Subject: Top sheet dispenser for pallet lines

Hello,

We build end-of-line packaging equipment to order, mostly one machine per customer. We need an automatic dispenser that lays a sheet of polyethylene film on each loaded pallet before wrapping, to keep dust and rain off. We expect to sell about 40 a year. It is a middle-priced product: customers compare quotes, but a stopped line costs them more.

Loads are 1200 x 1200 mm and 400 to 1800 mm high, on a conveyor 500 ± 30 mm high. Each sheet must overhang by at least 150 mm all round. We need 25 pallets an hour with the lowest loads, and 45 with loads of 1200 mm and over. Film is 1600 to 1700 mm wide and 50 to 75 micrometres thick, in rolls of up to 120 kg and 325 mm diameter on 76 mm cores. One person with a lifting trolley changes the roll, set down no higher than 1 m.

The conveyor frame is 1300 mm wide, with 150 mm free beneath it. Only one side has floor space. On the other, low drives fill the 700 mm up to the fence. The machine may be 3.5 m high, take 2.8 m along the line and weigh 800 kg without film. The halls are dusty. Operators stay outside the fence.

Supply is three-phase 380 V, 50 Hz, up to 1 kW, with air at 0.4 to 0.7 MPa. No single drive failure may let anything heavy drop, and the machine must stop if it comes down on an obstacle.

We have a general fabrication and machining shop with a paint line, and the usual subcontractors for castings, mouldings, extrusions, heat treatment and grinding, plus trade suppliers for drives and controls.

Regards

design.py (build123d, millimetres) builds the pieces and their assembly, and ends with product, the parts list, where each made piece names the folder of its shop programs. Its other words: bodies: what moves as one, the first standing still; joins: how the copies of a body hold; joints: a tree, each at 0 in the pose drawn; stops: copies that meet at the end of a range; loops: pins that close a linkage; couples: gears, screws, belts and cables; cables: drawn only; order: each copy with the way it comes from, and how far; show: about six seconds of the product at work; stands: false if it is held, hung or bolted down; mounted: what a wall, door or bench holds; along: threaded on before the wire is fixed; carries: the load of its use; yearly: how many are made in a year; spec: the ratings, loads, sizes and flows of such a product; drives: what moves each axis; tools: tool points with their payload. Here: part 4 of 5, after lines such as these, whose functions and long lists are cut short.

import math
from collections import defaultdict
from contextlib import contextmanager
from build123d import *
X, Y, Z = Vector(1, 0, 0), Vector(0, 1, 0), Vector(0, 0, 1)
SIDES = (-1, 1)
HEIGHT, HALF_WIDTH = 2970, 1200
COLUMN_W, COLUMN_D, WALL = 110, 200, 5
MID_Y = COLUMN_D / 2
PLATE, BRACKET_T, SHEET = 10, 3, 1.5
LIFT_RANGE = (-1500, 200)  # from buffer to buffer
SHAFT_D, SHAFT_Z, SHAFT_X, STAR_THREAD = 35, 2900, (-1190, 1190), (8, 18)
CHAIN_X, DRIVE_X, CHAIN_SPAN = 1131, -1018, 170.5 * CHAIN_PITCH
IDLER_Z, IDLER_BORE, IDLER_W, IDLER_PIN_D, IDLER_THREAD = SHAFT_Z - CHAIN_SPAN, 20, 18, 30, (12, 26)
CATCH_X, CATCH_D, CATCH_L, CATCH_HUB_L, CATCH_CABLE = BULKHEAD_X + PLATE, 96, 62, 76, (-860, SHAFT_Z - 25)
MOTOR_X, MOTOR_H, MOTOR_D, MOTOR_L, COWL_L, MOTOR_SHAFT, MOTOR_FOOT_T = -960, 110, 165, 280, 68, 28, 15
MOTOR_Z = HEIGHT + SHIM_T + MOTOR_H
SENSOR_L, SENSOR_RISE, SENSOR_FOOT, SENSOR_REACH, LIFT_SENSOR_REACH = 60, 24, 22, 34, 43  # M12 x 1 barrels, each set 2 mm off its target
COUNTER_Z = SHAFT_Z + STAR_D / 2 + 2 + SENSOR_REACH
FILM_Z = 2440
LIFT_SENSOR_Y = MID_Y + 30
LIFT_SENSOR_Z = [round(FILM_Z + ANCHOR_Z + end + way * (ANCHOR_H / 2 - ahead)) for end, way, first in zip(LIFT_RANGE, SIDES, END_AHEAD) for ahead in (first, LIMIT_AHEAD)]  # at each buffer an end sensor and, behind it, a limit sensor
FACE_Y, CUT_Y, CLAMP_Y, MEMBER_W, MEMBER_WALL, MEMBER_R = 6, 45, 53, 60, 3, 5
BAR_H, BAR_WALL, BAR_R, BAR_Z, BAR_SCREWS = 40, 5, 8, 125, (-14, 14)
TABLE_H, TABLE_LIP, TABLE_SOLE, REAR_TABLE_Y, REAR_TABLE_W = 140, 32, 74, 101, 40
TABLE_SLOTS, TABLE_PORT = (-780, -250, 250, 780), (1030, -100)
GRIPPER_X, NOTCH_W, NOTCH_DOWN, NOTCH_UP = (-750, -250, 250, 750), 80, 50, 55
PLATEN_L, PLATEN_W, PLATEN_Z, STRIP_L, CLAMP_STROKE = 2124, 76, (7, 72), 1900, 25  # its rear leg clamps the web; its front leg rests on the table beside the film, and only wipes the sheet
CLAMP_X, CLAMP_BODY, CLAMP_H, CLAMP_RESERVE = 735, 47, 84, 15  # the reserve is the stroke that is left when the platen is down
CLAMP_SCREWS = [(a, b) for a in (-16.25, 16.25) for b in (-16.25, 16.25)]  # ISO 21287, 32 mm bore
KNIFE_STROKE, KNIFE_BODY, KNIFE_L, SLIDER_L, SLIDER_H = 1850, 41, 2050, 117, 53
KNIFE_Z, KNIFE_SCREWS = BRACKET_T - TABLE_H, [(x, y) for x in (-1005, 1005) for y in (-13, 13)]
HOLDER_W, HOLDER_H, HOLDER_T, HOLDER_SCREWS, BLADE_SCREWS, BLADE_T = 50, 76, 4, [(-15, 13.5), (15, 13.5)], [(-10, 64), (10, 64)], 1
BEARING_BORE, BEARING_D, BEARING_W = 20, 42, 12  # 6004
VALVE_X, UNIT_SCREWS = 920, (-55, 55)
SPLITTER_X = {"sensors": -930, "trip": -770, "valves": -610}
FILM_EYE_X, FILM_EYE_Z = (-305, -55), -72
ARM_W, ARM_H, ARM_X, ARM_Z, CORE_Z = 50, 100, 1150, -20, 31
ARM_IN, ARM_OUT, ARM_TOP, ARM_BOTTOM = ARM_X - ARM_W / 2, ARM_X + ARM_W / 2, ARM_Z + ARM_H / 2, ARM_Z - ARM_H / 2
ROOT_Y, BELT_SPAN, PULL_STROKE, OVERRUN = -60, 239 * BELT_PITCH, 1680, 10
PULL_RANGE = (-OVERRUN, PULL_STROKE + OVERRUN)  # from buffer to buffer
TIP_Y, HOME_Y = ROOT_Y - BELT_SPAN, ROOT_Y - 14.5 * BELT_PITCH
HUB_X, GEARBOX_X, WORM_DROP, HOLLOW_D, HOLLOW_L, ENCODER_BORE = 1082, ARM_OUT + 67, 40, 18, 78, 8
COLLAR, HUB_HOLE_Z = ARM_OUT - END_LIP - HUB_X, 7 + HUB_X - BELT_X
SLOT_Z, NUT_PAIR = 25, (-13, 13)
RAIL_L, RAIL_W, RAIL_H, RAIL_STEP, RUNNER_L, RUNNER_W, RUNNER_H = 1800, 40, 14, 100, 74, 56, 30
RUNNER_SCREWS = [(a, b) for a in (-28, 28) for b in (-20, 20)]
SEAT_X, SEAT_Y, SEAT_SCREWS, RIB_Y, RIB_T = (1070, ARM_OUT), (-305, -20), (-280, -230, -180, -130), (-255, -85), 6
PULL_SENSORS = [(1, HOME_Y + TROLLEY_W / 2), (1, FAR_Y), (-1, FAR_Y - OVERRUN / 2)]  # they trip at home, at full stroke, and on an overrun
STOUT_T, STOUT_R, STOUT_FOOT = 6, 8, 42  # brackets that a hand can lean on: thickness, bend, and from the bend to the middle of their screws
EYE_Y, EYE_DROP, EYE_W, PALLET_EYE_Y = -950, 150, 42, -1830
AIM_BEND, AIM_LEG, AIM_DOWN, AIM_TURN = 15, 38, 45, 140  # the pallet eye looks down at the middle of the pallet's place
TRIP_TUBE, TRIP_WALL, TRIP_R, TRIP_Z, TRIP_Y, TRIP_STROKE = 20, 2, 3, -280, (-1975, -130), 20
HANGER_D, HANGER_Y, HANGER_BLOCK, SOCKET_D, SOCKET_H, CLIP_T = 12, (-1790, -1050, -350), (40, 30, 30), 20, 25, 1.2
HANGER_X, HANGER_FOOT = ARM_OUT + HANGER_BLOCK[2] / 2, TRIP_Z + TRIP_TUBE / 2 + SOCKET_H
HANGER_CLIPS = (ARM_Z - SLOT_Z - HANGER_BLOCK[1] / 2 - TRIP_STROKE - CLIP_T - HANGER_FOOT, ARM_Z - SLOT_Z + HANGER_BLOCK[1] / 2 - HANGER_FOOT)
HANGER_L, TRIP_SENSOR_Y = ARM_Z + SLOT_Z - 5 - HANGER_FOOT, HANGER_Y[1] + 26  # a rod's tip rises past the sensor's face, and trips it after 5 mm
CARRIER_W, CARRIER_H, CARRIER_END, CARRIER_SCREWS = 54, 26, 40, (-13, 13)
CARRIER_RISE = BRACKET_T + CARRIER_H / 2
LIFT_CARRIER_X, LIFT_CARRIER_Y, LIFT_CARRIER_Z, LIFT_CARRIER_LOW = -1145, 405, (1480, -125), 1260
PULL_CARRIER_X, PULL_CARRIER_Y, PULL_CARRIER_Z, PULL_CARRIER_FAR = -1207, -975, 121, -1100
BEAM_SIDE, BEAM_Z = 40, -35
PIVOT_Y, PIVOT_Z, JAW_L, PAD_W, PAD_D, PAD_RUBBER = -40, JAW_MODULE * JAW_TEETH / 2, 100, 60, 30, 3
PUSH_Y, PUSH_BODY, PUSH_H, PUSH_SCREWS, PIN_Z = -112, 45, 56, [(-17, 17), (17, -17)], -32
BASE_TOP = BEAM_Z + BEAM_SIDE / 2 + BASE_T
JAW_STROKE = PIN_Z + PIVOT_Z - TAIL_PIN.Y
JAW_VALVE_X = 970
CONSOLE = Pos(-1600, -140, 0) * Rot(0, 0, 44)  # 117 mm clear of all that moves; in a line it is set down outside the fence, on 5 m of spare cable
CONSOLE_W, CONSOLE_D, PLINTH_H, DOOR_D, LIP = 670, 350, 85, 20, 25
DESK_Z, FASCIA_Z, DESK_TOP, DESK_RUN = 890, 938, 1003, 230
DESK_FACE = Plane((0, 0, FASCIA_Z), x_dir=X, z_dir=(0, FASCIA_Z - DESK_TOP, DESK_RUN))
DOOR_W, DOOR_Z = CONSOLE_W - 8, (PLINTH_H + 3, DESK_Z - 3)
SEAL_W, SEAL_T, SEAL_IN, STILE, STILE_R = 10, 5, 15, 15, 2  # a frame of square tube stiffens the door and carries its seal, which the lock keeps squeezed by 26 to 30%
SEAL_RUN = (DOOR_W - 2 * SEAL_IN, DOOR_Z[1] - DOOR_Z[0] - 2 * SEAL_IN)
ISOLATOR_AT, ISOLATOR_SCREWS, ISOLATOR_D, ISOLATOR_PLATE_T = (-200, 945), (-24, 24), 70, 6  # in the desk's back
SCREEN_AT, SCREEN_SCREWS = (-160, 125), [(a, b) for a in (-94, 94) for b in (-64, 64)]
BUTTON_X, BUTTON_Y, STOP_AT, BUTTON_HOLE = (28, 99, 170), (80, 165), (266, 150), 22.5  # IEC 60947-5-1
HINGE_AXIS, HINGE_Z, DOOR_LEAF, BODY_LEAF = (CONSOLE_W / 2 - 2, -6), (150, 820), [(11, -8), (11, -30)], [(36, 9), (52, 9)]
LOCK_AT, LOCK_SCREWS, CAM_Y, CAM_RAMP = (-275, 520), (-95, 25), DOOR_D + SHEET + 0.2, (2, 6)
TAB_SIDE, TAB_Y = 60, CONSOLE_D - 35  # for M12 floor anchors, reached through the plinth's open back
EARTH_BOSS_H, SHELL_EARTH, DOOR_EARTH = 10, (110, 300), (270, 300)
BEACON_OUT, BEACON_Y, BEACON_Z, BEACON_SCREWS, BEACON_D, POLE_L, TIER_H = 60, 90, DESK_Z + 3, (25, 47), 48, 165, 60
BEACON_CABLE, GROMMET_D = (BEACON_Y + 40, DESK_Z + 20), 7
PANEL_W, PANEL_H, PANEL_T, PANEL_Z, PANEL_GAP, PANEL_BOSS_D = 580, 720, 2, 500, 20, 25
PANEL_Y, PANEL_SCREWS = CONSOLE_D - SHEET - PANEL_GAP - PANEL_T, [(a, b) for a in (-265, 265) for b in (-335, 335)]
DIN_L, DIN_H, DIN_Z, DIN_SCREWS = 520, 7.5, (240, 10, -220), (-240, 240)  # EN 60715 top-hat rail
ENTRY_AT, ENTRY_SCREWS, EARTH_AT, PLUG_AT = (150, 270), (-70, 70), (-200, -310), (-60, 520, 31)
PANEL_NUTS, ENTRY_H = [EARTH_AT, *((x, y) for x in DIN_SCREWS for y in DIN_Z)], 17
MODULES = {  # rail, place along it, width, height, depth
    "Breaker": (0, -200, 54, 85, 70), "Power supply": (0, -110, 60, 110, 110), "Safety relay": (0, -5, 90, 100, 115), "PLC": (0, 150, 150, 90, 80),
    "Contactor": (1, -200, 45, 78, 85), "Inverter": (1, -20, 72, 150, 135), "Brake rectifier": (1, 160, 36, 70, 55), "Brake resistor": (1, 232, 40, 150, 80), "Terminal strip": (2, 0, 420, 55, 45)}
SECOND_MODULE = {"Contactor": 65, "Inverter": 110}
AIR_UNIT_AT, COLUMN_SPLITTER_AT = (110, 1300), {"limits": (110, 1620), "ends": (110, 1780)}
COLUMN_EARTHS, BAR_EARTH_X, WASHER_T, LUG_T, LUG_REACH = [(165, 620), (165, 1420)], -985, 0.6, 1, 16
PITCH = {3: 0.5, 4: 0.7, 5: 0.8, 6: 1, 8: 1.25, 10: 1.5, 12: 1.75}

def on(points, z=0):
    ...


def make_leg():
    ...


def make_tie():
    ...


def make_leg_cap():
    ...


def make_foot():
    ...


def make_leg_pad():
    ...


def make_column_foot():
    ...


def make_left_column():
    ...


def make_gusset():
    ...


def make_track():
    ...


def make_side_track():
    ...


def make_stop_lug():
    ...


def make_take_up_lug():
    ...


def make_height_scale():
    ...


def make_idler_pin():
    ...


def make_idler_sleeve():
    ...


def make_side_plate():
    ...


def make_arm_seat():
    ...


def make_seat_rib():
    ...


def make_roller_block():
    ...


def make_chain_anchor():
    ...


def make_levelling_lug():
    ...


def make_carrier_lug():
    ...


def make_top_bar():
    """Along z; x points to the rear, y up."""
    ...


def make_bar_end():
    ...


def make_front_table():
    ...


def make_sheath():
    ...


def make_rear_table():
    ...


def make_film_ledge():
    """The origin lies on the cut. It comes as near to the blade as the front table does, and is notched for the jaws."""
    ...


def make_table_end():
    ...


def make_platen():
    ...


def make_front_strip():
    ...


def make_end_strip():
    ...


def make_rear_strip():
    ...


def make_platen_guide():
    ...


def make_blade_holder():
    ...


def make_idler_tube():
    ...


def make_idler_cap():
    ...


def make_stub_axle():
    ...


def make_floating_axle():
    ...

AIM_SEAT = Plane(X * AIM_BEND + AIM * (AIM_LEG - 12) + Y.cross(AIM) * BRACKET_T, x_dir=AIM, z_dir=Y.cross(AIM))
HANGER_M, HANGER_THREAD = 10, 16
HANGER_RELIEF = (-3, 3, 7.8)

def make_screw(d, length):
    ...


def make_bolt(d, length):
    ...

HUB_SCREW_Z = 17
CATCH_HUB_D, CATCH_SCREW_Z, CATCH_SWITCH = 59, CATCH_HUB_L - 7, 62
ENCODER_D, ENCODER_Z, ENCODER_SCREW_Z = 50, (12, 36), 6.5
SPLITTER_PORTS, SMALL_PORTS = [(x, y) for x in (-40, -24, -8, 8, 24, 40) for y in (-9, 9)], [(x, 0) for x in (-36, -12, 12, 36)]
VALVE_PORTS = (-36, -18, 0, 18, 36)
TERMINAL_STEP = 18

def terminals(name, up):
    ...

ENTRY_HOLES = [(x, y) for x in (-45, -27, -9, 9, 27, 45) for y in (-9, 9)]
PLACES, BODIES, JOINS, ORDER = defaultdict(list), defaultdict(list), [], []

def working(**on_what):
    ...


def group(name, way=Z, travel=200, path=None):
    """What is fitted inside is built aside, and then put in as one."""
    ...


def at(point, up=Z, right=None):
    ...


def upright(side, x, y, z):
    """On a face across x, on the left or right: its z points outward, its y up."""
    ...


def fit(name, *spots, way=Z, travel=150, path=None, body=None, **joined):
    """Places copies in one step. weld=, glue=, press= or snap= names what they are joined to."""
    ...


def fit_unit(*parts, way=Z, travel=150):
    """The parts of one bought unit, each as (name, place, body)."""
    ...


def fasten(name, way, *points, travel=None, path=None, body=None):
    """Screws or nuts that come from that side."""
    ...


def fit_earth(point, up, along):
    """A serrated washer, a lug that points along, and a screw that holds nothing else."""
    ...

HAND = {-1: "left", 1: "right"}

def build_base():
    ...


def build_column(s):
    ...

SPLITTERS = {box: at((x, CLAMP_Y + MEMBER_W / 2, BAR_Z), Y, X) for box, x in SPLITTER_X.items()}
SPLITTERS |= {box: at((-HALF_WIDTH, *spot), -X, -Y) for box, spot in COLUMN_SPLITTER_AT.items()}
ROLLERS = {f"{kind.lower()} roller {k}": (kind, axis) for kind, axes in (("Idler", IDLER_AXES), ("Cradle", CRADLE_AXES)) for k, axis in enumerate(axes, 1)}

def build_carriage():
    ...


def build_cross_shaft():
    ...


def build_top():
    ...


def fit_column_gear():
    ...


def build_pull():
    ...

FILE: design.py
EYE_Z = ARM_BOTTOM - EYE_DROP + 15
AIM_BRACKET = Pos(ARM_X, PALLET_EYE_Y, ARM_BOTTOM) * Rot(0, 0, AIM_TURN)
PALLET_EYE = Plane(AIM_BRACKET * AIM_SEAT.location)


def build_trip_frame():
    for s in SIDES:
        fit("Hanger guide", *(upright(s, ARM_OUT, y, ARM_Z - SLOT_Z) for y in HANGER_Y), way=X * s, travel=30)
        fasten("Screw M5x40", X * s, *((s * (ARM_OUT + HANGER_BLOCK[2]), y + d, ARM_Z - SLOT_Z) for y in HANGER_Y for d in NUT_PAIR))
    rods = {}
    clip = lambda s, y, z: fit("Clip 10", at((s * HANGER_X, y, HANGER_FOOT + z), Z, -X * s), way=X * s, travel=25, snap=rods[s, y])
    with working(body="trip frame"):
        with group("trip frame", -Z, 100):
            front = fit("Front bar", at((0, TRIP_Y[0], TRIP_Z), X, Y))
            for s in SIDES:
                bar = fit("Side bar", at((s * HANGER_X, (sum(TRIP_Y) + TRIP_TUBE / 2) / 2, TRIP_Z), Y, X), weld=front)
                fit("Socket", *(Pos(s * HANGER_X, y, HANGER_FOOT - SOCKET_H) for y in HANGER_Y), travel=30, weld=bar)
                if s < 0:
                    fit("Trip plate", Pos(-HANGER_X - TRIP_TUBE / 2, ROOT_Y, TRIP_Z), way=-X, travel=30, weld=bar)
                for tube, end, way in ((front, (s * (HANGER_X + TRIP_TUBE / 2), TRIP_Y[0], TRIP_Z), X * s), (bar, (s * HANGER_X, TRIP_Y[1], TRIP_Z), Y)):
                    fit("Tube plug", at(end, way, Z), way=way, travel=20, press=tube)
            for s in SIDES:
                for y in HANGER_Y:
                    rods[s, y] = fit("Hanger", Pos(s * HANGER_X, y, HANGER_FOOT), travel=20)
                    clip(s, y, HANGER_CLIPS[0])
        for s, y in rods:
            clip(s, y, HANGER_CLIPS[1])
    for s in SIDES:
        fit("Trip sensor", upright(s, ARM_OUT, TRIP_SENSOR_Y, ARM_Z + SLOT_Z), path=[X * s * 38, -Z * 100])
        fasten("Screw M5x30", X * s, (s * (ARM_OUT + 20), TRIP_SENSOR_Y, ARM_Z + SLOT_Z))


PANEL = at((0, PANEL_Y + PANEL_T, PANEL_Z), -Y, X)
BUTTONS = dict(zip(((a, b) for b in BUTTON_Y for a in BUTTON_X), ("Green button", "Red button", "Yellow button", "Selector", "Key switch", "Green button"))) | {STOP_AT: "Stop button"}


def build_console():
    half, desk, normal = CONSOLE_W / 2, DESK_FACE.location, DESK_FACE.z_dir
    plinth = fit("Plinth", Location())
    fit("Anchor tab", *(Pos(s * (half - PANEL_T - TAB_SIDE / 2), TAB_Y, 0) for s in SIDES), travel=100, weld=plinth)
    with group("console floor"):
        floor = fit("Console floor", Pos(0, 0, PLINTH_H - PANEL_T), weld=plinth)
        fit("Clinch nut", *(at((ENTRY_AT[0] + d, ENTRY_AT[1], PLINTH_H - PANEL_T), -Z) for d in ENTRY_SCREWS), way=-Z, travel=10, press=floor)
    shell = fit("Console shell", Pos(0, 0, PLINTH_H), weld=floor)
    fit("Panel boss", *(at((a, CONSOLE_D - SHEET, PANEL_Z + b), -Y) for a, b in PANEL_SCREWS), way=-Y, travel=40, weld=shell)
    fit("Earth boss", at((half - SHEET, *SHELL_EARTH), -X), way=-X, travel=30, weld=shell)
    soffit = fit("Soffit", Pos(0, 0, DESK_Z), travel=30, weld=shell)
    for z, seam in ((PLINTH_H, floor), (DESK_Z - LIP, soffit)):
        fit("Door sill", at((0, DOOR_D + SHEET, z), -Y, X), way=-Y, travel=40, weld=seam)
    top = fit("Desk", Location(), weld=[shell, soffit])
    cheek = fit("Left cheek", at((-half, 0, DESK_Z), X, Y), way=-X, travel=30, weld=[top, shell])
    fit("Right cheek", at((half - SHEET, 0, DESK_Z), X, Y), way=X, travel=30, weld=[top, shell])
    fit_earth((half - SHEET - EARTH_BOSS_H, *SHELL_EARTH), -X, Z)
    fit("Cable entry", Pos(*ENTRY_AT, PLINTH_H), travel=30)
    fasten("Screw M5x25", Z, *((ENTRY_AT[0] + d, ENTRY_AT[1], PLINTH_H + ENTRY_H) for d in ENTRY_SCREWS))
    fit("Screen", desk * Pos(*SCREEN_AT), way=normal, travel=50)
    fasten("Screw M4x8", -normal, *(DESK_FACE.from_local_coords((SCREEN_AT[0] + a, SCREEN_AT[1] + b, -SHEET)) for a, b in SCREEN_SCREWS))
    for spot, name in BUTTONS.items():
        if spot == STOP_AT:
            fit("Stop plate", desk * Pos(*spot), way=normal, travel=20)
        fit(name, desk * Pos(*spot, spot == STOP_AT), way=normal, travel=60)
    fasten("Ring nut", -normal, *(DESK_FACE.from_local_coords((*spot, -SHEET)) for spot in BUTTONS), path=[-normal * 60, -Z * 150, -Y * 300])
    x, z = ISOLATOR_AT
    fit("Isolator", at((x, CONSOLE_D - SHEET, z), -Y, X), path=[-Y * 20, -Z * 150, -Y * 400])
    fit("Isolator handle", at((x, CONSOLE_D, z), Y, X), way=Y, travel=30)
    fasten("Screw M4x16", Y, *((x + d, CONSOLE_D + ISOLATOR_PLATE_T, z) for d in ISOLATOR_SCREWS))
    fit("Grommet", at((-half, *BEACON_CABLE), -X), way=-X, travel=15, press=cheek)
    fit("Beacon bracket", Pos(-half, BEACON_Y, BEACON_Z), way=-X, travel=30)
    fasten("Screw M5x16", -X, *((-half - STOUT_T, BEACON_Y, BEACON_Z + z) for z in BEACON_SCREWS))
    fasten("Nut M5", X, *((BRACKET_T - half, BEACON_Y, BEACON_Z + z) for z in BEACON_SCREWS))
    pole = Pos(-half - BEACON_OUT, BEACON_Y, BEACON_Z + STOUT_T)
    fit_unit(("Beacon foot", pole), *((name, pole * Pos(0, 0, POLE_L + k * TIER_H)) for k, name in enumerate(("Green tier", "Amber tier", "Red tier", "Beacon cap"))), travel=30)
    fasten("Nut M16", -Z, (-half - BEACON_OUT, BEACON_Y, BEACON_Z))
    with group("panel", -Y, 400):
        board = fit("Mounting panel", PANEL)
        fit("Clinch nut", *(PANEL * at((*spot, 0), -Z) for spot in PANEL_NUTS), way=Y, travel=10, press=board)
        fit_earth((EARTH_AT[0], PANEL_Y, PANEL_Z + EARTH_AT[1]), -Y, Z)
        rails = fit("Top-hat rail", *(PANEL * Pos(0, z, PANEL_T) for z in DIN_Z), way=-Y, travel=20)
        fasten("Screw M5x8", -Y, *((x, PANEL_Y - 1, PANEL_Z + z) for x in DIN_SCREWS for z in DIN_Z))
        for name, (row, x, *_) in MODULES.items():
            fit(name, *(PANEL * Pos(x + step, DIN_Z[row], PANEL_T + DIN_H) for step in {0, SECOND_MODULE.get(name, 0)}), way=-Y, travel=30, snap=rails[row])
    fasten("Screw M6x16", -Y, *((a, PANEL_Y, PANEL_Z + b) for a, b in PANEL_SCREWS))
    with working(body="door"), group("door", path=[X * 25, -Y * 100]):
        middle, inside = sum(DOOR_Z) / 2, SHEET + STILE / 2
        door = fit("Door", Pos(0, 0, middle))
        stiles = fit("Door stile", *(Pos(s * SEAL_RUN[0] / 2, inside, middle) for s in SIDES), way=Y, travel=30, weld=door)
        fit("Door rail", *(at((0, inside, middle + s * SEAL_RUN[1] / 2), X, Y) for s in SIDES), way=Y, travel=30, weld=door)
        fit("Earth boss", at((DOOR_EARTH[0], SHEET, DOOR_EARTH[1]), Y), way=Y, travel=30, weld=door)
        fit_earth((DOOR_EARTH[0], SHEET + EARTH_BOSS_H, DOOR_EARTH[1]), Y, -Z)
        for z in HINGE_Z:
            fit_unit(("Door leaf", Pos(*HINGE_AXIS, z)), ("Body leaf", Pos(*HINGE_AXIS, z), "frame"), way=X, travel=30)
        fasten("Tapping screw", X, *((DOOR_W / 2 + 3, y, z + d) for z in HINGE_Z for y, d in DOOR_LEAF))
        fit("Door seal", at((0, SHEET + STILE, middle), Y, X), way=Y, travel=30, glue=stiles)
        lock = at((LOCK_AT[0], 0, LOCK_AT[1]), -Y, X)
        fit_unit(("Lock case", lock), ("Lock handle", lock, "latch"), way=-Y, travel=40)
        fasten("Screw M4x8", Y, *((LOCK_AT[0], SHEET, LOCK_AT[1] + d) for d in LOCK_SCREWS))
        fit("Lock cam", at((LOCK_AT[0], CAM_Y, LOCK_AT[1]), Y, -X), way=Y, travel=20, body="latch")
        fasten("Screw M6x12", Y, (LOCK_AT[0], CAM_Y + BRACKET_T, LOCK_AT[1]), body="latch")
    fasten("Tapping screw", X, *((half + 3, y, z + d) for z in HINGE_Z for y, d in BODY_LEAF))
    fit("Mains plug", at(PLUG_AT, -X))


CARRIAGE = dict(frame=Pos(0, 0, FILM_Z), body="carriage")
build_base()
build_column(-1)
with working(**CARRIAGE):
    build_carriage()
build_column(1)
build_cross_shaft()
build_top()
fit_column_gear()
with working(**CARRIAGE):
    build_pull()
    build_trip_frame()
with working(frame=CONSOLE):
    build_console()


def copies(name, piece):
    return [spot * piece for spot in PLACES[name]]


def screws(size):
    return copies("Screw " + size, make_screw(*map(int, size[1:].split("x"))))


def bolts(size):
    return copies("Bolt " + size, make_bolt(*map(int, size[1:].split("x"))))


# ---------------------------------------------------------------- cables and hoses

CABLES, HOSE, EARTH, BEND = [], "#62c0e0 plastic", "green rubber", 3.2
LEAD_D, HOSE_D, TRUNK_D, SMALL_TRUNK_D, LUG_RISE = 4, 6, 9, 6, WASHER_T + 2.2


def lifted(x, y, z):
    return [x, y, FILM_Z + z]


def in_console(x, y, z):
    return list((CONSOLE * Pos(x, y, z)).position)


def cable(d, *runs, finish="black rubber"):
    """Each run is a body and the corners on it: (x, y, z), or (x, y, z, radius) for a wider bend."""
    corners = [(body, Vector(p[:3] if body in ("frame", "door") else lifted(*p[:3])), p[3] if len(p) > 3 else BEND * d) for body, *points in runs for p in points]
    ways = [(b[1] - a[1]).normalized() for a, b in zip(corners, corners[1:])]
    through = [(*corners[0][:2], ways[0])]
    for (body, corner, radius), before, after in zip(corners[1:], ways, ways[1:] + ways[-1:]):
        back = radius * math.tan(math.radians(before.get_angle(after)) / 2)
        for point, way in ((corner - before * back, before), (corner + after * back, after)):
            if (point - through[-1][1]).length > 1:
                through.append((body, point, way))
    CABLES.append({"d": d, "finish": finish, "through": [[body, [round(v, 1) for v in point], [round(v, 3) for v in way]] for body, point, way in through]})


def terminal(name, k, up, second=False):
    row, x, _, _, depth = MODULES[name]
    across, rise = terminals(name, up)[k]
    return (x + across + (SECOND_MODULE[name] if second else 0), PANEL_Y - DIN_H - depth + TERMINAL_STEP, PANEL_Z + DIN_Z[row] + rise)


def wire(*points, finish="black rubber"):
    """In the console. It comes to each terminal from a lane in front of the modules."""
    lane = 165 - 5 * (len(CABLES) % 8)
    start, end = ([(p[0], lane, p[2])] if p[1] > 190 else [] for p in (points[0], points[-1]))
    cable(LEAD_D, ("frame", *(in_console(*p) for p in (points[0], *start, *points[1:-1], *end, points[-1]))), finish=finish)


def wire_console():
    strip = lambda k: terminal("Terminal strip", k, 1)
    safety = lambda k, up: terminal("Safety relay", k, up)
    isolator = lambda up: (ISOLATOR_AT[0] + 15 * up, CONSOLE_D - SHEET - ISOLATOR_D, ISOLATOR_AT[1] - 15)
    for a, b in (
            (strip(2), isolator(-1)), (isolator(1), terminal("Breaker", 1, 1)),
            (terminal("Breaker", 0, -1), terminal("Contactor", 1, 1)), (terminal("Contactor", 1, -1), terminal("Contactor", 1, -1, True)),
            (terminal("Contactor", 1, 1, True), terminal("Inverter", 0, 1)), (terminal("Contactor", 2, 1, True), terminal("Inverter", 0, 1, True)),
            (terminal("Contactor", 3, 1, True), terminal("Brake rectifier", 0, 1)), (terminal("Breaker", 3, -1), terminal("Power supply", 0, 1)),
            (terminal("Inverter", 1, -1), strip(10)), (terminal("Inverter", 1, -1, True), strip(12)), (terminal("Brake rectifier", 0, -1), strip(11)),
            (terminal("Inverter", 3, 1), terminal("Brake resistor", 1, 1))):
        wire(a, b)
    for a, b in (
            (terminal("Power supply", 4, -1), terminal("PLC", 0, -1)), (terminal("Power supply", 3, 1), safety(0, 1)), (terminal("Power supply", 0, -1), strip(13)),
            (safety(0, -1), terminal("Contactor", 0, 1)), (safety(1, -1), terminal("Contactor", 0, 1, True)),  # an output for each coil
            (safety(2, -1), terminal("Contactor", 3, -1)), (terminal("Contactor", 3, 1), terminal("Contactor", 3, -1, True)), (terminal("Contactor", 0, -1, True), safety(3, -1)),  # their mirror contacts, in series
            (safety(4, -1), strip(3)), (safety(5, -1), strip(5)), (safety(6, -1), strip(6)),  # trip frame; limits, catch and dump valve; gate
            (terminal("PLC", 2, -1), safety(7, 1)), (safety(7, -1), terminal("Inverter", 5, 1)),  # the lift's up and down commands
            (terminal("PLC", 4, -1), terminal("Inverter", 5, 1, True)), (terminal("PLC", 8, -1), terminal("Brake rectifier", 2, 1)),
            (terminal("PLC", 10, -1), strip(7)), (terminal("PLC", 11, -1), strip(14)), (terminal("PLC", 12, -1), strip(15))):  # valves; carriage sensors; column sensors
        wire(a, b, finish="blue rubber")
    start, (x, y, z) = terminal("Terminal strip", 1, -1), (EARTH_AT[0], PANEL_Y - LUG_RISE, PANEL_Z + EARTH_AT[1] + LUG_REACH)
    cable(LEAD_D, ("frame", *(in_console(*p) for p in (start, (start[0], 270, start[2]), (x, 270, z + 20), (x, y, z + 20), (x, y, z)))), finish=EARTH)
    x, (y, z) = CONSOLE_W / 2 - SHEET - EARTH_BOSS_H - LUG_RISE, SHELL_EARTH
    wire(strip(8), (strip(8)[0], y, z + 60), (x, y, z + 60), (x, y, z + LUG_REACH), finish=EARTH)
    y, (x, z), start = SHEET + EARTH_BOSS_H + LUG_RISE, DOOR_EARTH, strip(9)
    loop = [start, (start[0], 90, start[2]), (x, 90, start[2]), (x, 90, z - 180, 36)], [(x, y, z - 180, 36), (x, y, z - LUG_REACH)]  # it hangs slack beside the hinges
    cable(LEAD_D, *((body, *((*in_console(*p[:3]), *p[3:]) for p in run)) for body, run in zip(("frame", "door"), loop)), finish=EARTH)
    behind = lambda spot, depth: [tuple(DESK_FACE.from_local_coords((*spot, -depth - more))) for more in (0, 25)]
    wire(*behind(SCREEN_AT, 32), terminal("PLC", 0, 1))
    to_safety = {"Stop button": 1, "Key switch": 3, "Yellow button": 5}  # stop, override and reset
    for k, (spot, name) in enumerate(BUTTONS.items()):
        wire(*behind(spot, 50), safety(to_safety[name], 1) if name in to_safety else terminal("PLC", 2 * k + 2, 1), finish="blue rubber")
    side, (y, z) = -CONSOLE_W / 2, BEACON_CABLE
    wire((side - BEACON_OUT, BEACON_Y, BEACON_Z - 11), (side - BEACON_OUT, BEACON_Y, BEACON_Z - 35), (side - 25, y, BEACON_Z - 35), (side - 25, y, z), (side + 40, y, z), terminal("PLC", 1, 1))


def from_console(k, hole, d):
    """From the terminal strip through the entry frame and out of the plinth's open back."""
    start, x, y = terminal("Terminal strip", k, -1), ENTRY_AT[0] + ENTRY_HOLES[hole][0], ENTRY_AT[1] + ENTRY_HOLES[hole][1]
    lane = x + ENTRY_HOLES[hole][1] / 2
    out = CONSOLE_D + 220 - lane
    return [in_console(*p) for p in (start, (start[0], 235, start[2]), (x, 235, start[2] - 85), (x, y, PLINTH_H + ENTRY_H + 12), (x, y, d / 2), (lane, out, d / 2), (out, out, d / 2))]


def lift_carrier(x, off=0):
    near, far = COLUMN_D + CARRIER_RISE + off, LIFT_CARRIER_Y - CARRIER_RISE - off
    bend = [(x, y, LIFT_CARRIER_LOW + off, (far - near) / 2) for y in (near, far)]
    return ("frame", (x, near, LIFT_CARRIER_Z[0] - CARRIER_END / 2), *bend), ("carriage", (x, far, LIFT_CARRIER_Z[1] - CARRIER_END / 2))


def pull_carrier(x):
    low, top = ARM_TOP + BRACKET_T + CARRIER_RISE, PULL_CARRIER_Z + CARRIER_RISE
    bend = [(x, PULL_CARRIER_FAR, z, (top - low) / 2) for z in (low, top)]
    return ("carriage", (x, PULL_CARRIER_Y - CARRIER_END / 2, low), *bend), ("gripper bar", (x, HOME_Y - CARRIER_END / 2, top))


def port(box, k, out=0):
    return tuple((SPLITTERS[box] * Pos(*(SPLITTER_PORTS if box == "sensors" else SMALL_PORTS)[k], 30 + out)).position)


def wire_portal():
    start = from_console(2, 0, 12)[:-2]
    cable(12, ("frame", *start, in_console(ENTRY_AT[0] + ENTRY_HOLES[0][0], *PLUG_AT[1:]), in_console(*PLUG_AT)))
    x, y, z, box = 6 - HALF_WIDTH, COLUMN_D + 6, HEIGHT - 60, MOTOR_X + 210
    cable(11, ("frame", *from_console(10, 3, 11), (x, y, 5.5), (x, y, z), (box, y, z), (box, y, MOTOR_Z - 42.5)))
    for box, k, hole, y in (("limits", 5, 10, COLUMN_D - 18), ("ends", 15, 8, COLUMN_D - 10)):
        x, (at_y, at_z) = -HALF_WIDTH - 15, COLUMN_SPLITTER_AT[box]
        cable(SMALL_TRUNK_D, ("frame", *from_console(k, hole, SMALL_TRUNK_D), (x, y, SMALL_TRUNK_D / 2), (x, y, at_z), (x, at_y + 48, at_z)))
    x, (y, z) = -HALF_WIDTH - LUG_RISE, COLUMN_EARTHS[0]
    cable(LEAD_D, ("frame", *from_console(4, 1, LEAD_D), (x, y, LEAD_D / 2), (x, y, z - LUG_REACH)), finish=EARTH)
    tail = -HALF_WIDTH - SENSOR_L + LIFT_SENSOR_REACH
    for (box, k, out), z in zip((("ends", 0, 35), ("limits", 0, 45), ("ends", 1, 25), ("limits", 1, 50)), LIFT_SENSOR_Z):
        turn = port(box, k, out)
        cable(LEAD_D, ("frame", (tail, LIFT_SENSOR_Y, z), (turn[0], LIFT_SENSOR_Y, z), turn, port(box, k)))
    x, y, z = -HALF_WIDTH - 27, AIR_UNIT_AT[0] + 25, AIR_UNIT_AT[1] + 60
    cable(LEAD_D, ("frame", (x, y, z), (x, y, z + 50), port("limits", 2, 25), port("limits", 2)))
    x, y, z, turn = HALF_WIDTH + SENSOR_RISE, COLUMN_D + 2.5, COUNTER_Z + SENSOR_L - SENSOR_REACH, port("ends", 2, 25)
    cable(LEAD_D, ("frame", (x, MID_Y, z), (x, MID_Y, z + 35), (x, y, z), (x, y, SHAFT_Z), (turn[0], y, SHAFT_Z), (*turn[:2], SHAFT_Z - 150), turn, port("ends", 2)))
    (x, z), switch, y, turn = CATCH_CABLE, MID_Y + CATCH_SWITCH, COLUMN_D + 16, port("limits", 3, 35)
    cable(LEAD_D, ("frame", (CATCH_X + CATCH_L, switch, SHAFT_Z), (x, switch, SHAFT_Z), (x, switch, z), (x, y, z), (turn[0], y, z), (*turn[:2], z - 150), turn, port("limits", 3)))


def through_lift_carrier(d, start, x, inboard, *onward, **looks):
    """Up the column, down into the cable chain, and from its moving end over the side plate."""
    near, far, top = COLUMN_D + CARRIER_RISE, LIFT_CARRIER_Y - CARRIER_RISE, LIFT_CARRIER_Z[0] + 90
    (_, *loop), _ = lift_carrier(x)
    cable(d, ("frame", *start, (start[-1][0], near, top), (x, near, top), *loop[1:]), ("carriage", (x, far, 60), (inboard, far, 60), (inboard, 250, onward[0][2]), *onward), **looks)


def through_pull_carrier(start, x, y, end, **looks):
    """Along the left arm, through the cable chain, and in the gripper bar's front slot to the valve."""
    (_, first, *loop), (_, last) = pull_carrier(x)
    lane, down, rear, front = x + 35, x + 215, HOME_Y + 50, HOME_Y - 50
    cable(HOSE_D, ("carriage", *start, (*start[-1][:2], 42), (lane, start[-1][1], 42), (lane, -800, ARM_TOP + 4), (x, -900, first[2]), *loop),
          ("gripper bar", (x, rear, last[2]), (down, rear, last[2]), (down, rear, 20), (down, front, 20), (down, front, BEAM_Z), (down + 60, y, BEAM_Z),
           (end - 60, y, BEAM_Z), (end, front, BEAM_Z), (end, front, BEAM_Z - 45), (end, HOME_Y - 14, BEAM_Z - 45)), **looks)


def wire_carriage():
    near, over, back, slot = COLUMN_D + CARRIER_RISE, BAR_Z + BAR_H / 2 + 12, 126.5, HOME_Y - BEAM_SIDE / 2
    for d in SIDES:
        cable(CARRIER_H, *lift_carrier(LIFT_CARRIER_X + d * CARRIER_H / 2), finish="black plastic")
        cable(CARRIER_H, *pull_carrier(PULL_CARRIER_X + d * CARRIER_H / 2), finish="black plastic")
    x, y, box = -1030, -50, (-GEARBOX_X - 10, ROOT_Y - 137)
    through_lift_carrier(TRUNK_D, [*from_console(12, 5, TRUNK_D), (-1200, near, 4.5)], LIFT_CARRIER_X + 17, x, (x, y, 170), (x, y, 60), (box[0], y, 60), (*box, 60), (*box, ARM_Z + 45))
    x, y, z = -1020, CLAMP_Y + MEMBER_W / 2 + 13, BAR_Z + 11
    through_lift_carrier(TRUNK_D, [*from_console(14, 7, TRUNK_D), (-1210, near, 4.5)], LIFT_CARRIER_X + 8, x, (x, y, z), (SPLITTER_X["sensors"] - 48, y, z))
    for n, (box, k, hole) in enumerate((("trip", 3, 4), ("valves", 7, 6))):
        x, lane, end, z, step = -1002 + 7 * n, 160 + 7 * n, SPLITTER_X[box] - 48, BAR_Z + 9, (SMALL_TRUNK_D + 0.2) * n
        through_lift_carrier(SMALL_TRUNK_D, [*from_console(k, hole, SMALL_TRUNK_D), (-1218 - step, near, 3)], LIFT_CARRIER_X + 0.4 - step, x, (x, lane, z), (end - 35, lane, z), (end - 35, y, z), (end, y, z))
    x, (y, z), top = -HALF_WIDTH - LUG_RISE, COLUMN_EARTHS[1], BAR_Z + BAR_H / 2 + LUG_RISE
    through_lift_carrier(LEAD_D, [(x, y, z + LUG_REACH), (x, y, z + 45), (x, near, z + 95)], LIFT_CARRIER_X - 20, BAR_EARTH_X, (BAR_EARTH_X, CLAMP_Y + LUG_REACH, top), finish=EARTH)
    valve = lambda k, y=CLAMP_Y + 31: (VALVE_X + VALVE_PORTS[k], y, BAR_Z + BAR_H / 2 + 10)
    x, outlet = -1010, [(-HALF_WIDTH - 28, y, AIR_UNIT_AT[1]) for y in (AIR_UNIT_AT[0] + 45, near)]
    through_lift_carrier(8, outlet, LIFT_CARRIER_X - 13, x, (x, 120, 175), valve(2, 120), valve(2), finish=HOSE)
    through_pull_carrier([(x, 150, 175), (x, -35, 175)], PULL_CARRIER_X + 8, slot + 8, JAW_VALVE_X - 18, finish=HOSE)
    fitting = CLAMP_X - CLAMP_BODY / 2 - 10
    for k, (y, z) in enumerate(((CLAMP_Y - 10, over - 4), (CLAMP_Y + 10, over + CLAMP_H - 20))):
        start = [valve(k), valve(k, 105 + 7 * k), (520, 105 + 7 * k, over + 30), (520, y, over + 30)]
        for s in SIDES:  # a Y-piece in the port feeds both cylinders
            cable(HOSE_D, ("carriage", *start, (520 + s * 60, y, over), (s * (fitting - 75), y, over), (s * (fitting - 28), CLAMP_Y, z), (s * fitting, CLAMP_Y, z)), finish=HOSE)
    for k, s in zip((3, 4), SIDES):
        x, z = s * KNIFE_SCREWS[-1][0], KNIFE_Z + KNIFE_BODY / 2
        cable(HOSE_D, ("carriage", valve(k), valve(k, back), (valve(k)[0], back, z), (x, back, z), (x, CUT_Y + KNIFE_BODY / 2, z)), finish=HOSE)

    def leaving(k, x):
        """From a socket, along lane k behind the top bar, to that x. The first lanes are those of the sensors' sockets."""
        start, z = port(*{11: ("trip", 0), 13: ("valves", 1), 14: ("trip", 1)}.get(k, ("sensors", k))), over + 10 + LEAD_D * (k % 3)
        y = back + LEAD_D * (k // 3)
        return [start, (start[0], y, start[2]), (start[0], y, z + 8), (x, y, z)]

    def along_arm(k, s):
        """Round the arm's root to a lane on its outer face."""
        start, lane = leaving(k, s * (1046 - LEAD_D * (k % 3))), (s * (ARM_OUT + 2.2), ARM_Z - 8 + LEAD_D * (k % 5))
        x, _, z = start[-1]
        if s < 0:
            return [*start, (x, -20, z), (x, -20, 48), (lane[0], -20, 48), (lane[0], -125, 48), (lane[0], -125, lane[1])]
        swing = ARM_OUT + 36 + LEAD_D * (k % 3)
        return [*start, (x, -25, z - 12), (swing, -150, z - 70, 50), (swing, -190, lane[1] - 10, 50), (lane[0], -300, lane[1])]

    def to_sensor(k, s, y, *onward):
        run = along_arm(k, s)
        cable(LEAD_D, ("carriage", *run, (run[-1][0], y, run[-1][2]), *onward))

    lane, tail = ARM_OUT + 2.2, (ARM_X - SENSOR_FOOT + BRACKET_T + SENSOR_L - SENSOR_REACH, ARM_TOP + SENSOR_RISE)
    for s, (tip, trip, eye), drop in ((-1, (0, 11, 2), -825), (1, (6, 14, 7), EYE_Y + 40)):
        y = min(y for side, y in PULL_SENSORS if side == s)
        to_sensor(tip, s, y, (s * lane, y, ARM_TOP - 2), (s * (ARM_OUT - 4), y, tail[1]), (s * tail[0], y, tail[1]))
        to_sensor(trip, s, TRIP_SENSOR_Y + 90, *((s * (ARM_OUT + 10), TRIP_SENSOR_Y + y, ARM_Z + SLOT_Z) for y in (50, 18)))
        to_sensor(eye, s, drop, (s * lane, drop, EYE_Z), (s * (lane + 10), EYE_Y - 8, EYE_Z), (s * (ARM_X + 20), EYE_Y - 8, EYE_Z))
    end = max((PALLET_EYE.from_local_coords((0, 11 * s, 10)) for s in SIDES), key=lambda point: point.X)
    to_sensor(8, 1, end.Y + 46, (lane, end.Y + 46, end.Z), tuple(end))
    *run, (x, _, z, _) = along_arm(9, 1)[:-2]
    y = PULL_SENSORS[0][1]
    cable(LEAD_D, ("carriage", *run, (x, y, z), (x, y, tail[1]), (tail[0], y, tail[1])))
    x = ARM_OUT + sum(ENCODER_Z) / 2
    cable(LEAD_D, ("carriage", *along_arm(10, 1)[:-3], (x, ROOT_Y, z), (x, ROOT_Y, ARM_Z + ENCODER_D / 2)))
    run = leaving(13, VALVE_X - 20)
    cable(LEAD_D, ("carriage", *run, (run[-1][0], CLAMP_Y + 20, run[-1][2] - 4)))
    run = leaving(4, -CLAMP_X - 8)  # reed switches: a Y-lead takes a cylinder's two signals to one socket
    cable(LEAD_D, ("carriage", *run, (run[-1][0], CLAMP_Y + CLAMP_BODY / 2 - 3, run[-1][2])))
    start, z = port("sensors", 1), TABLE_PORT[1] - 5
    cable(LEAD_D, ("carriage", start, (start[0], back, start[2]), (start[0], back, z), (start[0], CUT_Y + KNIFE_BODY / 2, z)))
    for k, x, z in zip((5, 3), FILM_EYE_X, (-80, -90)):  # down beside the film, and under the table
        start, y, under = port("sensors", k), FACE_Y - 10, -TABLE_H - 4
        cable(LEAD_D, ("carriage", start, (start[0], back, start[2]), (start[0], back, z), (start[0] + 40, REAR_TABLE_Y, z), (x, REAR_TABLE_Y, z), (x, REAR_TABLE_Y, under), (x, y, under), (x, y, FILM_EYE_Z - 18)))
    start, y = port("valves", 0), back + 24
    through_pull_carrier([start, (start[0], y, start[2]), (start[0], y, 185), (-1000, y, 185), (-1000, -28, 185)], PULL_CARRIER_X + 16, slot + 1.5, JAW_VALVE_X + 18)
    for k, (z, lane) in enumerate(((BASE_TOP + 8, BEAM_Z + 2.05), (BASE_TOP + PUSH_H - 8, BEAM_Z - 2.05))):
        x, y, out = JAW_VALVE_X - 24 + 9 * k, HOME_Y + BEAM_SIDE / 2 - 4.5, PUSH_BODY / 2 + 10
        cable(LEAD_D, ("gripper bar", (x, HOME_Y + 14, BEAM_Z - 45), (x, PUSH_Y, BEAM_Z - 45), (x, PUSH_Y, lane), (x - 50, y, lane), (GRIPPER_X[0] - out - 16 - 6 * k, y, lane)), finish=HOSE)
        for x in GRIPPER_X:
            drop = x - out - 16 - 6 * k
            cable(LEAD_D, ("gripper bar", (x - out, PUSH_Y, z), (drop, PUSH_Y, z), (drop, PUSH_Y, lane), (drop, y, lane)), finish=HOSE)


wire_console()
wire_portal()
wire_carriage()

# ---------------------------------------------------------------- the product

GREY, YELLOW, TRIP_YELLOW, LIGHT_GREY = "#50556a paint", "#e8961a paint", "#fbb62a paint", "#c3c5c2 paint"
ZINC, BLACKENED, ALUMINIUM, BLACK = "zinc steel", "blackened steel", "aluminium", "black plastic"
S235, S355, DC01, C45, AL6061, AL6063, POM = "mild steel S235", "structural steel S355", "steel DC01", "steel C45", "aluminium 6061-T6", "aluminium 6063-T6", "acetal (POM)"
MADE = {
    (S235, GREY): ["Leg", "Tie", "Leg cap", "Foot", "Leg pad", "Column foot", "Left column", "Right column", "Gusset", "Stop lug", "Take-up lug", "Top beam", "Bulkhead", "Tongue", "Column cap"],
    (DC01, GREY): ["Guard band", "Guard cheek", "Guard back"],
    (S235, "steel"): ["Side track"],
    (S235, "#6d6d72 paint"): ["Side plate", "Arm seat", "Seat rib", "Roller block", "Chain anchor", "Levelling lug", "Carrier lug"],
    (S235, YELLOW): ["Top bar", "Bar end", "Front table", "Rear table", "Table end", "Platen"],
    (S235, TRIP_YELLOW): ["Socket", "Trip plate"],
    (S355, TRIP_YELLOW): ["Front bar", "Side bar"],
    (S235, ZINC): ["Sensor bracket", "Eye bracket", "Blade holder", "Gripper base", "Gripper cheek", "Chain tray", "Beacon bracket", "Follower ring", "Star hub", "Idler sleeve", "Buffer plate", "Aim bracket"],
    (S235, BLACKENED): ["Star wheel", "Chain comb", "Jaw plate", "Chain arm"],
    ("case-hardening steel 16MnCr5", BLACKENED): ["Upper jaw", "Lower jaw"],
    (C45, BLACKENED): ["Idler pin", "Stub axle", "Floating axle", "Drive shaft", "Encoder shaft", "Hanger"],
    (S355, "steel"): ["Track", "Cross tube", "Left stub", "Right stub"],
    (C45, "steel"): ["Tie rod"],
    (AL6063, ALUMINIUM): ["Arm", "Gripper bar", "Idler tube"],
    (AL6061, ALUMINIUM): ["Tip block", "Root block", "Tip cover", "Trolley", "Belt clamp", "Cradle cap", "Idler cap", "Bearing spacer", "Inner spacer", "Guide rod"],
    (POM, "white plastic"): ["Platen guide", "Left roll guide", "Right roll guide", "Hanger guide", "Sheath"],
    ("ABS", "#ffd000 plastic"): ["Height scale"],
    ("rubber NBR", "black rubber"): ["Front strip", "End strip"],
    ("rubber NBR", "#24403c rubber"): ["Rear strip", "Jaw pad"],
    (DC01, LIGHT_GREY): ["Plinth", "Console floor", "Console shell", "Door sill", "Soffit", "Desk", "Left cheek", "Right cheek", "Door"],
    (S235, LIGHT_GREY): ["Panel boss", "Earth boss", "Anchor tab", "Door stile", "Door rail"],
    ("galvanised steel DX51D", ZINC): ["Mounting panel", "Cradle tube", "Motor shim", "Corner shim"],
    (DC01, YELLOW): ["Film ledge"],
}
PIECES = {name: {"folder": name.lower().replace(" ", "_").replace("-", "_"), "material": material, "finish": finish} for (material, finish), names in MADE.items() for name in names}


def female(d, depth, way, *points, pitch=None):
    return [{"male": False, "d": d, "pitch": pitch or PITCH[d], "from": list(Vector(p)), "to": list(Vector(p) + way * depth)} for p in points]


def male(d, start, end, pitch=None):
    return [{"male": True, "d": d, "pitch": pitch or PITCH[d], "from": [0, 0, start], "to": [0, 0, end]}]


def buy(name, what, material, finish, grams=None, threads=None):
    PIECES[name] = {"bought": what, "material": material, "finish": finish} | ({"grams": grams} if grams else {}) | ({"threads": threads} if threads else {})


PIECES["Hanger"]["threads"] = male(HANGER_M, -HANGER_RELIEF[1], -HANGER_THREAD)
PIECES["Socket"]["threads"] = female(HANGER_M, SOCKET_H, Z, (0, 0, 0))
for name in PLACES:
    kind, _, size = name.rpartition(" ")
    if standard := {"Screw": "ISO4762", "Bolt": "ISO4017", "Nut": "ISO4032", "Lock nut": "ISO7040", "Washer": "ISO7089", "Set screw": "ISO4026", "Clip": "DIN6799"}.get(kind):
        PIECES[name] = {"bought": f"{standard} {size}", "finish": BLACKENED if kind in ("Set screw", "Clip") else ZINC}

SHORT_GRIP = ["Bolt M8x16", "Bolt M10x20", "Bolt M12x25", "Bolt M12x30", "Screw M3x6", "Screw M4x5", "Screw M5x8", "Screw M5x10", "Screw M5x12",
              "Screw M6x12", "Screw M6x14", "Screw M6x16", "Screw M8x16", "Screw M8x20", "Screw M8x25"]  # sizes that somewhere clamp less than their diameter
for name in SHORT_GRIP:
    PIECES[name]["bought"] += " with polyamide thread lock patch, DIN 267-28"
for name, what in {"Clinch nut": "CLINCH M5", "Earth screw": "ISO4762 M5x8", "Nut M16": "ISO4035 M16x1.5", "Follower nut": "ISO4032 M16x1.5", "Roller nut": "ISO4032 M10x1", "Cover screw": "ISO10642 M3x10", "Tapping screw": "TAPPING 3.5x9.5",
                   "Pivot pin": "ISO2338 8x22", "Cross pin": "ISO2338 6x40"}.items():
    PIECES[name] = {"bought": what}

LIFT_MOTOR, PULL_MOTOR = "helical gear motor 380 V 0.37 kW 100:1 with 5 Nm spring brake", "worm gear motor 380 V 0.25 kW 25:1, size 040 with output flange, motor frame 63 with long stack"
CLAMP_AIR, JAW_AIR, KNIFE_AIR = "air cylinder 32 x 40 with long rod and reed switches", "short-stroke air cylinder 32 x 25 with rod clevis", "rodless air cylinder 25 x 1850 with reed switches"
MOTOR_GREY, BLUE = "#c4c4bc paint", "#62c0e0 plastic"
hub_thread = lambda bore, way: female(8, 12, way, way * (bore / 2) + Z * HUB_SCREW_Z)
buy("Lift motor", LIFT_MOTOR, "aluminium", MOTOR_GREY, 18500)
buy("Lift motor cowl", LIFT_MOTOR, "steel", "black paint", 500)
buy("Lift motor shaft", LIFT_MOTOR, "steel", "steel")
buy("Pull motor", PULL_MOTOR, "aluminium", MOTOR_GREY, 6800)
buy("Pull motor cowl", PULL_MOTOR, "steel", "black paint", 250)
buy("Hollow shaft", PULL_MOTOR, "steel", "steel")
buy("Motor sprocket", "sprocket 10B-1, 15 teeth, bore 28", "steel", BLACKENED, threads=hub_thread(MOTOR_SHAFT, -X))
buy("Chain wheel", "sprocket 10B-1, 19 teeth, bore 35, hub 60 long", "steel", BLACKENED, threads=hub_thread(SHAFT_D, X))
buy("Lift sprocket", "sprocket 10B-1, 17 teeth, bore 35", "steel", BLACKENED, threads=hub_thread(SHAFT_D, -X))
buy("Idler sprocket", "idler sprocket 10B-1, 17 teeth, with sealed ball bearing, bore 20", "steel", BLACKENED)
buy("Idler ring", PIECES["Idler sprocket"]["bought"], "steel", "steel")
for name in ("Bearing inner ring", "Bearing outer ring"):
    buy(name, "BEARING 6004 with seals on both sides, 2RS", "steel", "steel")
buy("Lift chain", "roller chain 10B-1, 358 links", "steel", BLACKENED, 5400)
buy("Drive chain", "roller chain 10B-1, 40 links", "steel", BLACKENED, 600)
buy("Flange housing", "flange bearing UCF207", "cast iron", "#30343c paint", 1100)
buy("Flange insert", "flange bearing UCF207", "steel", "steel", 400, female(6, 6.5, -X, (-SHAFT_D / 2, 0, 40)))
CATCH = "centrifugal safety catch for a 35 mm shaft, 330 Nm, trips at 24 rpm, with 24 V switch"
buy("Safety catch", CATCH, "cast iron", "#30343c paint", 2400)
buy("Catch hub", CATCH, "steel", "steel", 950, female(8, 12, -X, (-SHAFT_D / 2, 0, CATCH_SCREW_Z)))
buy("Clevis pin", "hardened dowel pin ISO 8734, 6 x 18", "steel", "steel")
buy("Heavy washer", "heavy washer DIN 6340, M8", "steel", BLACKENED)
buy("Screw sleeve", "headed steel sleeve (compression limiter) for M5, 8 x 5.5 x 30", "steel", ZINC)
buy("Scale tape", "double-sided acrylic foam tape 30 x 1.5", "foam", "#50556a rubber", 60)
buy("Lock washer", "serrated lock washer DIN 6798, M5", "steel", ZINC)
buy("Earth lug", "crimp ring lug for an M5 earth screw", "copper", "tin")
buy("Grommet", "push-in rubber grommet for a 7 mm hole", "rubber", "black rubber")
buy("Tube plug", "ribbed plug for 20 x 20 tube", "LDPE", "#fbb62a plastic")
buy("Key 10", "parallel key DIN 6885 A 10 x 8 x 28", "steel", "steel")
buy("Long key", "parallel key DIN 6885 A 10 x 8 x 56", "steel", "steel")
buy("Key 6", "parallel key DIN 6885 A 6 x 6 x 25", "steel", "steel")
buy("Follower", "eccentric cam follower KRE35 with cylindrical outer ring", "steel", "steel", 180, male(16, -15.5, -32.5, 1.5))
buy("Side roller", "cam follower KR26", "steel", "steel", 60, male(10, -11, -23, 1))
buy("Buffer", "rubber buffer 40 x 20 with M8 stud", "rubber", "black rubber", 50, male(8, 0, -PLATE))
buy("End stop", "rubber buffer 25 x 10 with M6 stud", "rubber", "black rubber", 14, male(6, 0, -10))
buy("Drag brake", "spring plunger M12 with acetal pad, 40 N", "steel", BLACKENED, 25, male(12, 0, -24))
buy("Pulley", "timing pulley HTD 8M, 30 teeth, bore 20", "aluminium", ALUMINIUM, threads=[t for way in (-X, Y) for t in female(6, 10, way, way * (BEARING_BORE / 2) + Z * HUB_HOLE_Z)])
buy("Tip pulley", "timing pulley HTD 8M, 30 teeth, bore 20, with a 6 mm cross hole", "aluminium", ALUMINIUM)
buy("Belt", "open-ended timing belt HTD 8M, 20 wide, 507 teeth, steel cord", "TPU", "#dcdcd6 plastic", 550)
buy("Rail", "wide profile rail 40 x 1800", "steel", BLACKENED)
buy("Runner", "sealed ball runner block for a 40 mm profile rail", "steel", "steel", 520, female(5, 12, -Z, *on(RUNNER_SCREWS, RUNNER_H)))
buy("Slot nut", "T-slot nut 8, M5", "steel", ZINC, threads=female(5, 7.5, -Z, (0, 0, -3)))
buy("Double slot nut", "T-slot nut 8, 2 x M5", "steel", ZINC, threads=female(5, 7.5, -Z, *((x, 0, -3) for x in NUT_PAIR)))
SLOT_BAR = [y - sum(SEAT_SCREWS) / len(SEAT_SCREWS) for y in SEAT_SCREWS]
buy("Slot bar", "T-slot bar 8, 4 x M8", "steel", ZINC, threads=female(8, 7.5, -Z, *((x, 0, -3) for x in SLOT_BAR)))
buy("Clamp cylinder", CLAMP_AIR, "aluminium", ALUMINIUM, 330, female(6, 12, Z, *on(CLAMP_SCREWS)))
buy("Clamp piston", CLAMP_AIR, "steel", "chrome", 100, female(8, 16, Z, (0, 0, PLATEN_Z[1] - BAR_Z - BAR_H / 2)))
buy("Jaw cylinder", JAW_AIR, "aluminium", ALUMINIUM, 190, female(5, 12, Z, *on(PUSH_SCREWS)))
buy("Jaw piston", JAW_AIR, "steel", "chrome", 90)
buy("Knife cylinder", KNIFE_AIR, "aluminium", ALUMINIUM, 4100, female(5, 9, Z, *on(KNIFE_SCREWS)))
buy("Knife slider", KNIFE_AIR, "aluminium", ALUMINIUM, 250, female(5, 9, -Z, *on(HOLDER_SCREWS, SLIDER_H)))
buy("Blade", "double-edged film blade, hardened and ground", "steel", "steel")
buy("Bush", "flanged bronze bush 8 C8 x 10 x 9.5", "bronze", "bronze")
buy("Sensor", "inductive sensor M12, 24 V, 4 mm on all metals", "brass", "#3c4248 paint", 30, male(12, 0, -SENSOR_REACH, 1))
buy("Lift sensor", "inductive sensor M12, 24 V, 4 mm, opens on metal", "brass", "chrome", 30, male(12, 0, -LIFT_SENSOR_REACH, 1))
buy("Limit sensor", "fail-safe inductive sensor M12, 24 V, 4 mm, two monitored outputs that open on metal", "brass", "chrome", 30, male(12, 0, -LIFT_SENSOR_REACH, 1))
buy("Trip sensor", "fail-safe inductive block sensor, 24 V, 4 mm, two monitored outputs that open on metal", "ABS", BLUE, 40)
buy("Photo eye", "diffuse photoelectric sensor for clear film, 24 V, 100 mm", "ABS", BLUE, 40)
buy("Pallet eye", "time-of-flight photoelectric sensor, 24 V, 4 m", "ABS", BLUE, 40)
buy("Beam eye", "through-beam photoelectric sensor, 24 V", "ABS", "#8a9296 plastic", 50)
ENCODER = "hollow-shaft encoder 50 mm with tether, bore 8, 24 V, 100 pulses"
buy("Encoder", ENCODER, "aluminium", "black paint", 150)
buy("Encoder hub", ENCODER, "steel", "steel", 30, female(4, 6, Y, (0, ENCODER_BORE / 2, ENCODER_SCREW_Z)))
buy("Splitter", "sensor distribution box, 12 keyed M8 sockets of four pins", "PA6", BLACK, 180)
buy("Small splitter", "sensor distribution box, 4 keyed M8 sockets of four pins", "PA6", BLACK, 100)
buy("Valve block", "block of two 5/2 solenoid valves, 24 V 2 W", "aluminium", "#2c2c2c paint", 420)
buy("Jaw valve", "5/2 solenoid valve, 24 V 1 W", "aluminium", "#808488 paint", 130)
buy("Air unit", "filter regulator G1/4 with 24 V dump valve", "aluminium", ALUMINIUM, 650)
buy("Carrier end", "end link of a 54 x 26 cable chain", "PA6", BLACK)
buy("Duct", "wiring duct 40 x 30 with a slotted base", "PVC", "#dcdcdc plastic")
buy("Top-hat rail", "top-hat rail 35 x 7.5", "steel", ZINC)
for name, what, grams in (("Breaker", "circuit breaker, three poles, 400 V 10 A", 350), ("Power supply", "power supply, 400 V to 24 V 5 A", 700), ("Safety relay", "configurable safety relay, 24 V, 20 inputs, 6 safe outputs", 450),
                          ("PLC", "PLC, 24 V, 32 inputs, 16 outputs", 650), ("Contactor", "contactor 400 V 9 A, 24 V coil, with mirror contact", 450), ("Inverter", "frequency inverter 400 V 0.4 kW", 1100), ("Brake rectifier", "brake rectifier with relay, 400 V 1 A", 120),
                          ("Brake resistor", "braking resistor 750 ohm 150 W with thermal switch, for a top-hat rail", 500), ("Terminal strip", "terminal blocks, 2.5 mm2, with 2 A fuses for the 24 V circuits", 600)):
    buy(name, what, "PC", "#8e9294 plastic", grams)
buy("Isolator", "isolator switch for panel mounting, three poles, 400 V 25 A", "PC", "#8e9294 plastic", 200, female(4, 12, Z, *((x, 0, 0) for x in ISOLATOR_SCREWS)))
buy("Isolator handle", "rotary handle for a padlock, with sealed plate", "PA6", "#d02418 plastic", 60)
buy("Door seal", "self-adhesive soft EPDM foam strip 10 x 5, mitred to a frame", "foam", "black rubber", 20)
buy("Screen", "7 inch touch panel, 24 V 6 W", "ABS", "#34353a plastic", 750, female(4, 7.5, Z, *on(SCREEN_SCREWS)))
for name, what, colour in (("Green button", "push button", "#0f8f6c"), ("Red button", "push button", "#a02020"), ("Yellow button", "push button", "#c08a18"), ("Selector", "selector switch", "#1c1c1c"), ("Key switch", "spring-return key switch", "#9a9ca0"), ("Stop button", "emergency stop button", "#d02418")):
    buy(name, f"{what} 22 mm, 24 V, {name.split()[0].lower()}", "PA6", colour + " plastic", 60, male(22, 0, -16, 1))
buy("Ring nut", "ring nut M22 x 1", "PA6", BLACK, threads=female(22, 6, Z, (0, 0, 0), pitch=1))
buy("Stop plate", "backing plate for a 22 mm emergency stop", "ABS", "#f0c818 plastic")
BEACON = "three-colour signal tower, 24 V 3 W"
buy("Beacon foot", BEACON, "aluminium", "#e4e4e4 paint", 220, male(16, 0, -14, 1.5))
for name, colour in (("Green tier", "#10b08c"), ("Amber tier", "#f89c10"), ("Red tier", "#ee2420"), ("Beacon cap", "#e4e4e4")):
    buy(name, BEACON, "PC", colour + " plastic", 50)
buy("Door leaf", "cabinet hinge", "zinc", "black paint")
buy("Body leaf", "cabinet hinge", "zinc", "black paint")
buy("Lock case", "cabinet lock with key and detent", "zinc", "#6a6c74 paint", 150, female(4, 7.5, Z, *((0, y, 0) for y in LOCK_SCREWS)))
buy("Lock handle", "cabinet lock with key and detent", "zinc", "chrome", 120, female(6, 11, Z, (0, 0, -CAM_Y - BRACKET_T + 0.3)))
buy("Lock cam", "ramped cam for a quarter-turn lock with an 8 mm square", "steel", ZINC)
buy("Cable entry", "cable entry frame with clamping grommets", "PA6", BLACK)
buy("Mains plug", "earthed mains plug IEC 60309, 400 V 16 A, five poles (3P + N + PE)", "PA6", "#c02820 plastic", 180)


def slide(name, on_body, moves, point, axis, span, **more):
    return {"name": name, "type": "slide", "on": on_body, "moves": moves, "at": list(point), "axis": list(axis), "range": list(span), **more}


def hinge(name, on_body, point, axis=X, **more):
    return {"name": name, "type": "hinge", "on": on_body, "moves": name, "at": list(point), "axis": list(axis), **more}


GRIPPERS = list(enumerate(GRIPPER_X, 1))
JOINTS = [
    slide("lift", "frame", "carriage", lifted(0, MID_Y, 0), Z, LIFT_RANGE),
    hinge("cross shaft", "frame", (0, MID_Y, SHAFT_Z)),
    hinge("lift motor", "frame", (MOTOR_X, MID_Y, MOTOR_Z)),
    *(hinge(f"{HAND[s]} idler", "frame", (s * CHAIN_X, MID_Y, IDLER_Z)) for s in SIDES),
    slide("clamp", "carriage", "platen", lifted(0, CUT_Y, PLATEN_Z[1]), Z, (0, CLAMP_STROKE)),
    slide("pull", "carriage", "gripper bar", lifted(0, HOME_Y, ARM_Z), -Y, PULL_RANGE),
    slide("knife", "carriage", "knife", lifted(-KNIFE_STROKE / 2, CUT_Y, KNIFE_Z + KNIFE_BODY / 2), X, (0, KNIFE_STROKE), after={"pull": 200}),
    hinge("pull shaft", "carriage", lifted(-ARM_X, ROOT_Y, ARM_Z)),
    hinge("encoder shaft", "carriage", lifted(ARM_X, ROOT_Y, ARM_Z)),
    hinge("tie rod", "carriage", lifted(0, TIP_Y, ARM_Z)),
    *(hinge(name, "carriage", lifted(0, *axis)) for name, (_, axis) in ROLLERS.items()),
    slide("trip", "carriage", "trip frame", lifted(0, HANGER_Y[1], TRIP_Z), Z, (0, TRIP_STROKE), holds_by="load"),
    *(slide(f"grip {k}", "gripper bar", f"jaw piston {k}", lifted(x, PUSH_Y, BASE_TOP), -Z, (0, round(JAW_STROKE, 2))) for k, x in GRIPPERS),
    *(hinge(f"lower jaw {k}", "gripper bar", lifted(x, PIVOT_Y, -PIVOT_Z)) for k, x in GRIPPERS),
    *(hinge(f"upper jaw {k}", "gripper bar", lifted(x, PIVOT_Y, PIVOT_Z)) for k, x in GRIPPERS),
    hinge("door", "frame", in_console(*HINGE_AXIS, HINGE_Z[0]), Z, range=[0, 75], after={"latch": 90}, holds_by="hand"),  # the hinges allow more, but the base's leg is in the way where the console stands
    hinge("latch", "door", in_console(LOCK_AT[0], 0, LOCK_AT[1]), Plane(CONSOLE).y_dir, range=[0, 90], holds_by=["Lock case-1", "Lock handle-1"]),
]
SHUT, OPEN = ({f"grip {k}": stroke for k, _ in GRIPPERS} for stroke in (round(JAW_STROKE, 2), 0))

if __name__ == "__main__":
    assembly = Compound(children=[
        *copies("Leg", make_leg()),  # Leg
        *copies("Tie", make_tie()),  # Tie
        *copies("Leg cap", make_leg_cap()),  # Leg cap
        *copies("Leg pad", make_leg_pad()),  # Leg pad
        *copies("Foot", make_foot()),  # Foot
        *copies("Column foot", make_column_foot()),  # Column foot
        *copies("Left column", make_left_column()),  # Left column
        *copies("Take-up lug", make_take_up_lug()),  # Take-up lug
        *copies("Side track", make_side_track()),  # Side track
        *copies("Stop lug", make_stop_lug()),  # Stop lug
        *copies("Track", make_track()),  # Track
        *copies("Gusset", make_gusset()),  # Gusset
        *copies("Height scale", make_height_scale()),  # Height scale
        *copies("Idler pin", make_idler_pin()),  # Idler pin
        *copies("Idler sleeve", make_idler_sleeve()),  # Idler sleeve
        *copies("Front table", make_front_table()),  # Front table
        *copies("Table end", make_table_end()),  # Table end
        *copies("Rear table", make_rear_table()),  # Rear table
        *copies("Film ledge", make_film_ledge()),  # Film ledge
        *copies("Blade holder", make_blade_holder()),  # Blade holder
        *copies("Sheath", make_sheath()),  # Sheath
        *copies("Side plate", make_side_plate()),  # Side plate
        *copies("Arm seat", make_arm_seat()),  # Arm seat
        *copies("Seat rib", make_seat_rib()),  # Seat rib
        *copies("Roller block", make_roller_block()),  # Roller block
        *copies("Chain anchor", make_chain_anchor()),  # Chain anchor
        *copies("Levelling lug", make_levelling_lug()),  # Levelling lug
        *copies("Carrier lug", make_carrier_lug()),  # Carrier lug
        *copies("Platen guide", make_platen_guide()),  # Platen guide
        *copies("Top bar", make_top_bar()),  # Top bar
        *copies("Bar end", make_bar_end()),  # Bar end
        *copies("Platen", make_platen()),  # Platen
        *copies("Front strip", make_front_strip()),  # Front strip
        *copies("End strip", make_end_strip()),  # End strip
        *copies("Rear strip", make_rear_strip()),  # Rear strip
        *copies("Idler tube", make_idler_tube()),  # Idler tube
        *copies("Idler cap", make_idler_cap()),  # Idler cap
        *copies("Stub axle", make_stub_axle()),  # Stub axle
        *copies("Floating axle", make_floating_axle()),  # Floating axle
